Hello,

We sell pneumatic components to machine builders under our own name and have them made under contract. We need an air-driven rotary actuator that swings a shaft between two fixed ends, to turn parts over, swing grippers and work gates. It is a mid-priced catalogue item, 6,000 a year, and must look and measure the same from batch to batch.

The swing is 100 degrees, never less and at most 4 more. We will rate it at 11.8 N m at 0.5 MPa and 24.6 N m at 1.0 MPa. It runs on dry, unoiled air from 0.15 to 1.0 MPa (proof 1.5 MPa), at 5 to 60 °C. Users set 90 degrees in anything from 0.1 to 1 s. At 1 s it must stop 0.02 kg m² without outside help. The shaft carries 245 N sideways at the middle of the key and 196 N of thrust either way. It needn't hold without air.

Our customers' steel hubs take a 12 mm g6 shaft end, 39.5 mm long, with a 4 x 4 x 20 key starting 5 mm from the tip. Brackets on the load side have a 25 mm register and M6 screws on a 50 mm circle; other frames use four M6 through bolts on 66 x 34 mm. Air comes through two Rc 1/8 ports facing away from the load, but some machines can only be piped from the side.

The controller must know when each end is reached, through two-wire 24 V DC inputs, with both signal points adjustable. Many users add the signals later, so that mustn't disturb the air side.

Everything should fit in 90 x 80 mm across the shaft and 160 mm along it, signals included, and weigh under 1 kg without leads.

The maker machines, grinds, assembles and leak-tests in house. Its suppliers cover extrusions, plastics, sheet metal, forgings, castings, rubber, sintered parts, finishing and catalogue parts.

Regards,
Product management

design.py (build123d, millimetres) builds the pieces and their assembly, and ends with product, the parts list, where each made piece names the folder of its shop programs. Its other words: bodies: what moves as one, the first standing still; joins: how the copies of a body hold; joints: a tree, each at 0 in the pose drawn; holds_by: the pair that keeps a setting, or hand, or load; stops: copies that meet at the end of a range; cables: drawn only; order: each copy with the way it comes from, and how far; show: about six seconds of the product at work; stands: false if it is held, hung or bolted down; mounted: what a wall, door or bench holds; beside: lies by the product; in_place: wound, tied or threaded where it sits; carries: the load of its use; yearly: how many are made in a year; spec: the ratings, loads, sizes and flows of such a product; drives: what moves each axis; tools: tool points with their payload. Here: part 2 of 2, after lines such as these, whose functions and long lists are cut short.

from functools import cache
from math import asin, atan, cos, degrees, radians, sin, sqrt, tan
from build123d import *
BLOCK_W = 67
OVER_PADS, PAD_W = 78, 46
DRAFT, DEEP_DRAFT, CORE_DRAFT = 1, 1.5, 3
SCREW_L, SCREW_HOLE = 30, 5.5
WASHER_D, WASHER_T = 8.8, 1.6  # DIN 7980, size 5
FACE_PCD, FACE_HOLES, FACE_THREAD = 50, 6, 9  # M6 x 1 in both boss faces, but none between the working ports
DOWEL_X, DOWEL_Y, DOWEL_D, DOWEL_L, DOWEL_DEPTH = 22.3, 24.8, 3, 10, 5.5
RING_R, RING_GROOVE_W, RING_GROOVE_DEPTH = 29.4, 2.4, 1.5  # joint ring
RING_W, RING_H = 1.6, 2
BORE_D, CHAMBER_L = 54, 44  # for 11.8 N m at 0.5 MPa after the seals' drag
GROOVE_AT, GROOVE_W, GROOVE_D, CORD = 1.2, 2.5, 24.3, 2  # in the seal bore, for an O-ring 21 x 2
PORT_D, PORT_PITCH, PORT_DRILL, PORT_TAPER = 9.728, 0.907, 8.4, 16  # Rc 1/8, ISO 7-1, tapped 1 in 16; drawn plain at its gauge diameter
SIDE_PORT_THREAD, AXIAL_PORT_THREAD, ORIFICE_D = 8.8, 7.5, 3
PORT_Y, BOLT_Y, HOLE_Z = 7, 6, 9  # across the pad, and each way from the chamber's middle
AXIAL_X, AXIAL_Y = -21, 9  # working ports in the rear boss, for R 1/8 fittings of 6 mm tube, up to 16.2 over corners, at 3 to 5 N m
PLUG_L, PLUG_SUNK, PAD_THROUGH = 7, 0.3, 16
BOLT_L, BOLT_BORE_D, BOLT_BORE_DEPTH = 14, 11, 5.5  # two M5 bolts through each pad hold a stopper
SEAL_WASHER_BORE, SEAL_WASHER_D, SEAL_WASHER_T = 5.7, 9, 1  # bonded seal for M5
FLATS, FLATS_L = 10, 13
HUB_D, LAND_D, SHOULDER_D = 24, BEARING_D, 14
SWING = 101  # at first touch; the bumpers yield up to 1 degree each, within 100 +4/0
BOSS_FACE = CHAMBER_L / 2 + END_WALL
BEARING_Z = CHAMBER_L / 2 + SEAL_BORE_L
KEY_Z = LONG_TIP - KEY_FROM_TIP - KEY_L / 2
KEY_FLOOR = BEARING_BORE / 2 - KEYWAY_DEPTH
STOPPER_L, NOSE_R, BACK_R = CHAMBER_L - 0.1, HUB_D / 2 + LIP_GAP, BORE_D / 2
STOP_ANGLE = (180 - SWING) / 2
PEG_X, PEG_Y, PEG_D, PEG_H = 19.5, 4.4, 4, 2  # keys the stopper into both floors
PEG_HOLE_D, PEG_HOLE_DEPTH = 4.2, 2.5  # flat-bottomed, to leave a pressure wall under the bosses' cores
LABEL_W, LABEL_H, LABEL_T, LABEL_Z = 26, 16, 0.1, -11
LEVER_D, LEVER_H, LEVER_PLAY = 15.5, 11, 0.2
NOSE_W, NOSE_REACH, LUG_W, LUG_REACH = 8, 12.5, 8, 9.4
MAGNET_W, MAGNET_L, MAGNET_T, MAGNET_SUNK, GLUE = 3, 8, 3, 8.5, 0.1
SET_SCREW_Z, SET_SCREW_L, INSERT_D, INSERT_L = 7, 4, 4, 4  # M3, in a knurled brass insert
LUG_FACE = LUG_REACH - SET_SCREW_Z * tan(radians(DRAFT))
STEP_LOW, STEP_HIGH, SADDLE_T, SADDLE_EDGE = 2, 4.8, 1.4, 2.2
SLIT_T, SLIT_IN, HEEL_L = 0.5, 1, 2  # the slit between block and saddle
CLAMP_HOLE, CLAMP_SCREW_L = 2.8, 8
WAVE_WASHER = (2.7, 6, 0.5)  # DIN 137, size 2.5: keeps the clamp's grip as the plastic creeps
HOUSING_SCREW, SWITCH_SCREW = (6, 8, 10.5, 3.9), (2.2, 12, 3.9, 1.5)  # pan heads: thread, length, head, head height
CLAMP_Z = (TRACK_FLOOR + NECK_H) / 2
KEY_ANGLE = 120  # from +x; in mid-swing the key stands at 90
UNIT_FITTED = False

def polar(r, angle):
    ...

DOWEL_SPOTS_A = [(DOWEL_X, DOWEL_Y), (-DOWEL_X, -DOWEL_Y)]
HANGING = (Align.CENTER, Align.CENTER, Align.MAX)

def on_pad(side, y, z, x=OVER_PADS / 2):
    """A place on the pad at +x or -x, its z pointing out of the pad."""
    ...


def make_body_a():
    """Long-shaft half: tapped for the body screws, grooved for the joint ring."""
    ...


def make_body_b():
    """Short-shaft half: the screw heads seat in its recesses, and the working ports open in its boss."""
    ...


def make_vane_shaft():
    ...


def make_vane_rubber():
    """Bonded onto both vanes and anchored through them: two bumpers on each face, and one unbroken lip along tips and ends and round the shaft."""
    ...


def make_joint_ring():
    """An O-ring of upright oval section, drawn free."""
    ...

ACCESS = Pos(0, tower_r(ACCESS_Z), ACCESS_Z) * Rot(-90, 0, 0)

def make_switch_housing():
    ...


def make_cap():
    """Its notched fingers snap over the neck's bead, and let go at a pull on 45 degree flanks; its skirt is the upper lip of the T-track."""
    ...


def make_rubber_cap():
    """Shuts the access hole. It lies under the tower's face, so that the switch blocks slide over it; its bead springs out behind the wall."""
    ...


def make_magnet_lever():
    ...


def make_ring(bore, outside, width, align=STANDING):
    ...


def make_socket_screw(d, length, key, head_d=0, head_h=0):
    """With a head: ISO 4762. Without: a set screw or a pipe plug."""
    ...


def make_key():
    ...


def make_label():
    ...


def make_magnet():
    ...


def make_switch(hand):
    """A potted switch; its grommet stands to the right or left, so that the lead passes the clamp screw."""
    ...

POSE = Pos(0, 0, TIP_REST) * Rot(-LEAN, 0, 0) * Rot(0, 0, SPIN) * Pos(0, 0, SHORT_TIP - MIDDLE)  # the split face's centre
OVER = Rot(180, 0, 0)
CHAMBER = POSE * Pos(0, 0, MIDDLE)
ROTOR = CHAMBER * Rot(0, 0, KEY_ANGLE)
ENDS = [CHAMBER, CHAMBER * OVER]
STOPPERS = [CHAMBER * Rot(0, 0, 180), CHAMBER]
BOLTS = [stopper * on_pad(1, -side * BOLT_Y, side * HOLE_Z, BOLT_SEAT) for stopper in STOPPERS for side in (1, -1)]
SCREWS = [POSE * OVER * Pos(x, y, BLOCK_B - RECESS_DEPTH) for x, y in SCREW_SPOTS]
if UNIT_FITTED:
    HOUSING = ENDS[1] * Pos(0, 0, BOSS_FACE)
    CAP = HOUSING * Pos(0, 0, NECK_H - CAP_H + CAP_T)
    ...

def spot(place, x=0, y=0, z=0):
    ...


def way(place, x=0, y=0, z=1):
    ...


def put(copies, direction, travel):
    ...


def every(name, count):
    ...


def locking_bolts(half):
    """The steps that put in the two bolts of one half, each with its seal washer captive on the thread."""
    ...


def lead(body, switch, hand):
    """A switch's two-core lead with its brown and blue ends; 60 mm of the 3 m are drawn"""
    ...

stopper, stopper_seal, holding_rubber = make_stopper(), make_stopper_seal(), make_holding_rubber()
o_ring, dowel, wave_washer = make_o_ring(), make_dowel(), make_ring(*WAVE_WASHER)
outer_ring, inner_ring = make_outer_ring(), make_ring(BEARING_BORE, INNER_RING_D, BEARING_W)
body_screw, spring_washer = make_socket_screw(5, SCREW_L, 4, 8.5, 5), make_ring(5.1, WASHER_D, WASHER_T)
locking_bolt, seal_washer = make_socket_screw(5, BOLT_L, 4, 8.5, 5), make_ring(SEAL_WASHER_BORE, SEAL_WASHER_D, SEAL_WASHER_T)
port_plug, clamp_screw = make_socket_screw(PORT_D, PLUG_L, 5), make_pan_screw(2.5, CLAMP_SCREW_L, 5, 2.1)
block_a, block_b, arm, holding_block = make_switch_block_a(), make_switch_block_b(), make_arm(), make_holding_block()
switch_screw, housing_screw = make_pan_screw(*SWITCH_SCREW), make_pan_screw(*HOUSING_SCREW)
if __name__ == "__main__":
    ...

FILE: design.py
    assembly = Compound(children=[
        POSE * make_body_a(),  # Body A-1
        POSE * OVER * make_body_b(),  # Body B-1
        ROTOR * make_vane_shaft(),  # Vane shaft-1
        ROTOR * make_vane_rubber(),  # Vane rubber-1
        ROTOR * on_pad(1, 0, KEY_Z, KEY_FLOOR) * make_key(),  # Key-1
        *[place * stopper for place in STOPPERS],  # Stopper
        *[place * Pos((BORE_D + HUB_D) / 4, 0, 0) * Rot(90, 0, 0) * stopper_seal for place in STOPPERS],  # Stopper seal
        *[place * Pos(PEG_X, PEG_Y, PEG_HOLE_DEPTH - STOPPER_L / 2) * OVER * holding_rubber for place in STOPPERS],  # Holding rubber
        *[end * Pos(0, 0, BEARING_Z) * outer_ring for end in ENDS],  # Bearing outer ring
        *[end * Pos(0, 0, BEARING_Z) * inner_ring for end in ENDS],  # Bearing inner ring
        *[end * Pos(0, 0, CHAMBER_L / 2 + GROOVE_AT + GROOVE_W / 2) * o_ring for end in ENDS],  # Shaft O-ring
        POSE * Pos(0, 0, RING_GROOVE_DEPTH - RING_H / 2) * make_joint_ring(),  # Joint ring-1
        *[POSE * Pos(x, y, DOWEL_DEPTH - DOWEL_L) * dowel for x, y in DOWEL_SPOTS_A],  # Dowel
        *[place * spring_washer for place in SCREWS],  # Spring washer
        *[place * Pos(0, 0, WASHER_T) * body_screw for place in SCREWS],  # Body screw
        *[place * seal_washer for place in BOLTS],  # Seal washer
        *[place * Pos(0, 0, SEAL_WASHER_T) * locking_bolt for place in BOLTS],  # Locking bolt
        *[end * on_pad(-1, -PORT_Y, HOLE_Z, OVER_PADS / 2 - PLUG_SUNK) * port_plug for end in ENDS],  # Port plug
        POSE * Pos(0, -BLOCK_W / 2, 0) * Rot(90 + DRAFT, 0, 0) * Pos(0, LABEL_Z, 0) * make_label(),  # Rating label-1
        HOUSING * make_switch_housing(),  # Switch housing-1
        HOUSING * ACCESS * make_rubber_cap(),  # Rubber cap-1
        CAP * make_cap(),  # Cap-1
        LEVER * make_magnet_lever(),  # Magnet lever-1
        LEVER * Pos(NOSE_REACH - MAGNET_T / 2, 0, LEVER_H - MAGNET_SUNK) * make_magnet(),  # Magnet-1
        LEVER * Pos(0, -LUG_FACE, SET_SCREW_Z) * Rot(90, 0, 0) * make_ring(3, INSERT_D, INSERT_L, HANGING),  # Insert-1
        LEVER * Pos(0, -FLATS / 2 - SET_SCREW_L, SET_SCREW_Z) * Rot(90, 0, 0) * make_socket_screw(3, SET_SCREW_L, 1.5),  # Set screw-1
        *[slide * Pos(0, 0, SLIT_T) * block_a for slide in SLIDES],  # Switch block A
        *[slide * block_b for slide in SLIDES],  # Switch block B
        *[place * arm for place in ARMS],  # Arm
        *[slide * Pos(0, 0, NUT_Z) * holding_block for slide in SLIDES],  # Holding block
        *[slide * Pos(0, 0, SLIT_T + STEP_LOW) * wave_washer for slide in SLIDES],  # Wave washer
        *[slide * Pos(0, 0, SLIT_T + STEP_LOW + WAVE_WASHER[2]) * clamp_screw for slide in SLIDES],  # Clamp screw
        SWITCHES[0] * make_switch(1),  # Right switch-1
        SWITCHES[1] * make_switch(-1),  # Left switch-1
        *[place * switch_screw for place in SWITCH_SCREWS],  # Switch screw
        *[place * housing_screw for place in HOUSING_SCREWS],  # Housing screw
    ])

FORE, AFT = way(ENDS[0]), way(ENDS[1])
PAIR = (1, 2)
FIRST_STOP, SECOND_STOP = 90 - SWING / 2 - KEY_ANGLE, 90 + SWING / 2 - KEY_ANGLE
TORQUE_PER_MPA, SEAL_DRAG = CHAMBER_L * (BORE_D ** 2 - HUB_D ** 2) / 4 / 1000, 1.1  # N m: from the two vanes; an estimate for the greased lips
RATED, PEAK = (round(mpa * TORQUE_PER_MPA - SEAL_DRAG, 1) for mpa in (0.5, 1))
PAINT, RESIN = "#bdbaad paint", "black plastic"
BEARING = "BEARING 6801"
SLIDE_PIECES = ("Holding block", "Switch block B", "Switch block A", "Wave washer", "Clamp screw")

product = {
    "name": "Pneumatic double-vane rotary actuator, size 50, 100 degrees",
    "yearly": 6000,
    "pieces": {
        # Both bodies are also impregnated with resin after machining
        "Body A": {"folder": "body_a", "material": "aluminium A380", "finish": PAINT},
        "Body B": {"folder": "body_b", "material": "aluminium A380", "finish": PAINT},
        "Vane shaft": {"folder": "vane_shaft", "material": "steel C45", "finish": "steel"},
        "Vane rubber": {"folder": "vane_rubber", "material": "rubber NBR", "finish": "black rubber"},
        "Stopper": {"folder": "stopper", "material": "aluminium A380", "finish": "aluminium"},
        "Stopper seal": {"folder": "stopper_seal", "material": "rubber NBR", "finish": "black rubber"},
        "Holding rubber": {"folder": "holding_rubber", "material": "rubber NBR", "finish": "black rubber"},
        "Joint ring": {"folder": "joint_ring", "material": "rubber NBR", "finish": "black rubber"},
        "Switch housing": {"folder": "switch_housing", "material": "PA6-GF30", "finish": RESIN},
        "Cap": {"folder": "cap", "material": "acetal (POM)", "finish": RESIN},
        "Rubber cap": {"folder": "rubber_cap", "material": "rubber NBR", "finish": "black rubber"},
        "Magnet lever": {"folder": "magnet_lever", "material": "PA6-GF30", "finish": RESIN},
        "Switch block A": {"folder": "switch_block_a", "material": "PA6-GF30", "finish": RESIN},
        "Switch block B": {"folder": "switch_block_b", "material": "PA6-GF30", "finish": RESIN},
        "Arm": {"folder": "arm", "material": "stainless steel 304", "finish": "stainless steel"},
        "Holding block": {"folder": "holding_block", "material": "aluminium A380", "finish": "black paint"},
        "Bearing outer ring": {"bought": BEARING},
        "Bearing inner ring": {"bought": BEARING},
        "Shaft O-ring": {"bought": f"ORING {LAND_D}x{CORD}", "material": "rubber NBR"},
        "Key": {"bought": "parallel key DIN 6885 A 4 x 4 x 20", "material": "steel C45", "finish": "steel"},
        "Dowel": {"bought": f"ISO2338 {DOWEL_D}x{DOWEL_L}"},
        "Body screw": {"bought": f"ISO4762 M5x{SCREW_L}", "material": "steel", "finish": "nickel"},
        "Spring washer": {"bought": "spring washer DIN 7980 size 5", "material": "spring steel", "finish": "nickel"},  # drawn flat, without its split
        "Locking bolt": {"bought": f"ISO4762 M5x{BOLT_L}", "finish": "blackened steel"},  # bought with a locking patch on its thread
        "Seal washer": {"bought": "self-centring bonded seal washer M5, steel with NBR lip, 5.7 x 9 x 1", "material": "steel", "finish": "blackened steel"},  # drawn as one ring
        "Port plug": {"bought": "socket pipe plug R 1/8 with sealant", "material": "steel", "finish": "nickel",  # tightened to 4 N m at most
                      "threads": [{"male": True, "d": PORT_D, "pitch": PORT_PITCH, "from": [0, 0, 0], "to": [0, 0, -PLUG_L]}]},
        "Rating label": {"bought": f"self-adhesive polyester label {LABEL_W} x {LABEL_H}", "material": "PET", "finish": "#70747c plastic"},
        "Magnet": {"bought": "block magnet NdFeB N42 8 x 3 x 3, poles on two long faces", "material": "steel", "finish": "nickel"},
        "Insert": {"bought": f"INSERT M3x{INSERT_L}"},
        "Set screw": {"bought": f"ISO4026 M3x{SET_SCREW_L}", "finish": "stainless steel"},  # with a locking patch
        "Clamp screw": {"bought": f"ISO7045 M2.5x{CLAMP_SCREW_L}", "finish": "stainless steel"},  # tightened to 0.15 N m; with a locking patch
        "Wave washer": {"bought": "DIN137 M2.5", "finish": "stainless steel"},
        "Switch screw": {"bought": "thread-forming pan head screw for plastics 2.2 x 12", "material": "stainless steel 304", "finish": "stainless steel",
                         "threads": [{"male": True, "d": SWITCH_SCREW[0], "pitch": -0.98, "from": [0, 0, 0], "to": [0, 0, -SWITCH_SCREW[1]]}]},
        "Housing screw": {"bought": "cross-recess pan head screw JIS B 1111 M6 x 8 with locking patch", "material": "steel", "finish": "zinc steel",
                          "threads": [{"male": True, "d": 6, "pitch": 1, "from": [0, 0, 0], "to": [0, 0, -HOUSING_SCREW[1]]}]},
        **{f"{hand} switch": {"bought": f"solid-state magnetic sensor D-T79L, {hand.lower()}-hand, two-wire, 24 V DC 40 mA, 3 m lead",
                              "material": "PBT", "finish": RESIN, "grams": 2} for hand in ("Right", "Left")},  # the head alone; its lead, a cable, adds about 35 g
    },
    "bodies": {
        "body": ["Body A-1", "Body B-1"],
        "shaft": ["Vane shaft-1", "Vane rubber-1", "Key-1", *every("Bearing inner ring", 2)],
    },
    "joins": [
        ["Vane rubber-1", "Vane shaft-1", "overmould"],
        ["Key-1", "Vane shaft-1", "press"],  # P9 on h9, the standard's tight seat; the load's hub shuts it in
        *[[f"Bearing inner ring-{k}", "Vane shaft-1", "press"] for k in PAIR],  # a push fit, js5, that spares the balls at assembly
        *[[f"Bearing outer ring-{k}", f"Body {half}-1", "press"] for k, half in zip(PAIR, "AB")],
        *[[f"Dowel-{k}", "Body A-1", "press"] for k in PAIR],
        ["Rating label-1", "Body B-1", "glue"],
        ["Magnet-1", "Magnet lever-1", "glue"],
        ["Insert-1", "Magnet lever-1", "press"],  # melted in, so that the plastic fills its knurl
        ["Rubber cap-1", "Switch housing-1", "snap"],
    ],
    "joints": [{"name": "swing", "type": "hinge", "on": "body", "moves": "shaft", "at": spot(CHAMBER), "axis": FORE, "range": [FIRST_STOP, SECOND_STOP]}],
    "stops": [{"joint": "swing", "at": FIRST_STOP, "between": ["Vane rubber-1", "Stopper-2"]},
              {"joint": "swing", "at": SECOND_STOP, "between": ["Vane rubber-1", "Stopper-1"]}],
    # 11.8 N m at 0.5 MPa and 24.6 N m at 1.0 MPa; 90 degrees in 0.1 s.
    "drives": [{"joint": "swing", "by": ["Body A-1", "Vane shaft-1"], "rated": RATED, "peak": PEAK, "speed": 900, "brake": False}],
    # The stops are to take 0.1 J: a load of 0.0002 kg m2 at 0.1 s for 90 degrees, or 0.02 kg m2 at 1 s. More needs a shock absorber outside.
    "tools": [{"on": "Vane shaft-1", "at": spot(CHAMBER, z=KEY_Z), "payload_kg": 20}],  # the rated thrust of 196 N, as a mass on the axis
    # Air: 0.15 to 1.0 MPa from the user's 5/2 valve to the two Rc 1/8 ports in the rear boss; the emergency stop dumps it upstream.
    # 24 V DC, 5 to 40 mA: from one input of the user's controller through each switch's brown core and back through its blue one.
    "cables": [cable for k, switch, hand in zip(PAIR, SWITCHES, (1, -1)) for cable in lead(f"switch {k}" if UNIT_FITTED else "body", switch, hand)],
    "order": [
        {"put": ["Body A-1"]},
        put(["Bearing outer ring-1", "Bearing inner ring-1"], AFT, 45),
        put("Shaft O-ring-1", AFT, 40),
        put(every("Dowel", 2), AFT, 15),
        {"group": "vane shaft", "steps": [{"put": ["Vane shaft-1"]}, {"put": ["Vane rubber-1"], "in_place": "poured"}]},
        put("@vane shaft", AFT, 90),
        *[step for k, stopper in zip(PAIR, STOPPERS) for step in (
            {"group": f"stopper {k}", "steps": [{"put": [f"Stopper-{k}"]}, put(f"Stopper seal-{k}", way(stopper, 0, 1, 0), 20),
                                                put(f"Holding rubber-{k}", AFT, 10)]},
            put(f"@stopper {k}", AFT, 85))],
        *locking_bolts(0),  # they hold the stoppers upright while the rear half goes on
        put("Joint ring-1", AFT, 65),
        {"group": "rear half", "steps": [{"put": ["Body B-1"]}, put(["Bearing outer ring-2", "Bearing inner ring-2"], FORE, 45), put("Shaft O-ring-2", FORE, 40)]},
        put("@rear half", AFT, 160),
        put(every("Spring washer", 4), AFT, 45),
        put(every("Body screw", 4), AFT, 60),
        *locking_bolts(1),
        put(every("Port plug", 2), way(POSE, -1, 0, 0), 15),
        put("Key-1", way(ROTOR, 1, 0, 0), 10),
        put("Rating label-1", way(POSE, 0, -1, 0), 10),
        {"group": "lever", "steps": [{"put": ["Magnet lever-1"]}, put("Magnet-1", way(LEVER), 15),
                                     *[put(copy, way(LEVER, 0, -1, 0), 10) for copy in ("Insert-1", "Set screw-1")]]},
        put("@lever", way(CAP), 40),
        put("Switch housing-1", way(HOUSING), 40),
        put(every("Housing screw", 2), way(CAP), 40),
        put("Rubber cap-1", way(HOUSING, 0, 1, 0), 8),
        *[step for k, slide in zip(PAIR, SLIDES) for step in (
            {"group": f"switch block {k}", "steps": [{"put": [f"Holding block-{k}"]}, *[
                put(f"{piece}-{k}", way(slide), 15) for piece in SLIDE_PIECES[1:]]]},
            put(f"@switch block {k}", way(CAP), 40))],
        put("Cap-1", way(CAP), 20),
        *[put(f"{hand} switch-1", way(switch), 15) for hand, switch in zip(("Right", "Left"), SWITCHES)],
        *[put(f"{piece}-{k}", way(switch), 15) for piece in ("Arm", "Switch screw") for k, switch in zip(PAIR, SWITCHES)],
    ],
    "show": [{"move": {"swing": angle}, "seconds": seconds} for angle, seconds in (
        (SECOND_STOP, 0.5), (FIRST_STOP, 1.1), (FIRST_STOP, 0.4), (SECOND_STOP, 1.1), (SECOND_STOP, 0.4),
        (FIRST_STOP, 0.6), (SECOND_STOP, 0.6), (FIRST_STOP, 0.6), (0, 0.8))],
    "stands": False,
    "mounted": ["Body A-1"],
    "beside": ["Switch housing-1", "Rubber cap-1", "Cap-1", "Magnet lever-1", "Magnet-1", "Insert-1", "Set screw-1", "Right switch-1", "Left switch-1",
               *[f"{piece}-{k}" for k in PAIR for piece in (*SLIDE_PIECES, "Arm", "Switch screw", "Housing screw")]],
    "carries": [{"on": ["Vane shaft-1"], "newtons": 196, "way": AFT}],
    "spec": {
        "grams": 822 + 65 * UNIT_FITTED,  # the actuator, and the switch unit once it is on
        "volts": 24,
        "mates": [["Body A-1", f"PCD {FACE_PCD}"], ["Body A-1", "M6"], ["Body B-1", "Rc1/8"]],
        "loads": [{"in": "Body A-1", "bar": 10}, {"in": "Body B-1", "bar": 10}, {"joint": "swing", "newton_metres": PEAK},
                  {"on": "Vane shaft-1", "newtons": 245, "way": way(POSE, 1, 0, 0), "at": spot(CHAMBER, z=KEY_Z)}],
        # Each port feeds the chamber at its own flank of the first stopper and, through the hub, the chamber opposite.
        "flows": [{"of": "air", "bar": 10, "in": spot(CHAMBER, AXIAL_X, side * AXIAL_Y, AXIAL_PORT_THREAD - 2 - BOSS_FACE),
                   "out": spot(CHAMBER, *polar(20, -side * (STOP_ANGLE + 1))), "open": {"swing": 90 - KEY_ANGLE}, "bore": 2} for side in (1, -1)],
    },
}

if UNIT_FITTED:
    del product["beside"]
    product["bodies"]["shaft"] += ["Magnet lever-1", "Magnet-1", "Insert-1", "Set screw-1"]
    product["joins"].append(["Cap-1", "Switch housing-1", "snap"])
    for k, hand, span in zip(PAIR, ("Right", "Left"), ([-55, 65], [-65, 55])):  # from the other switch to the track's end beside the ports
        product["bodies"][f"switch {k}"] = [f"{hand} switch-1", *[f"{piece}-{k}" for piece in (*SLIDE_PIECES, "Arm", "Switch screw")]]
        product["joints"].append({"name": f"switch {k}", "type": "hinge", "on": "body", "moves": f"switch {k}", "at": spot(HOUSING, z=CLAMP_Z),
                                  "axis": AFT, "range": span, "holds_by": [f"Holding block-{k}", "Switch housing-1"]})
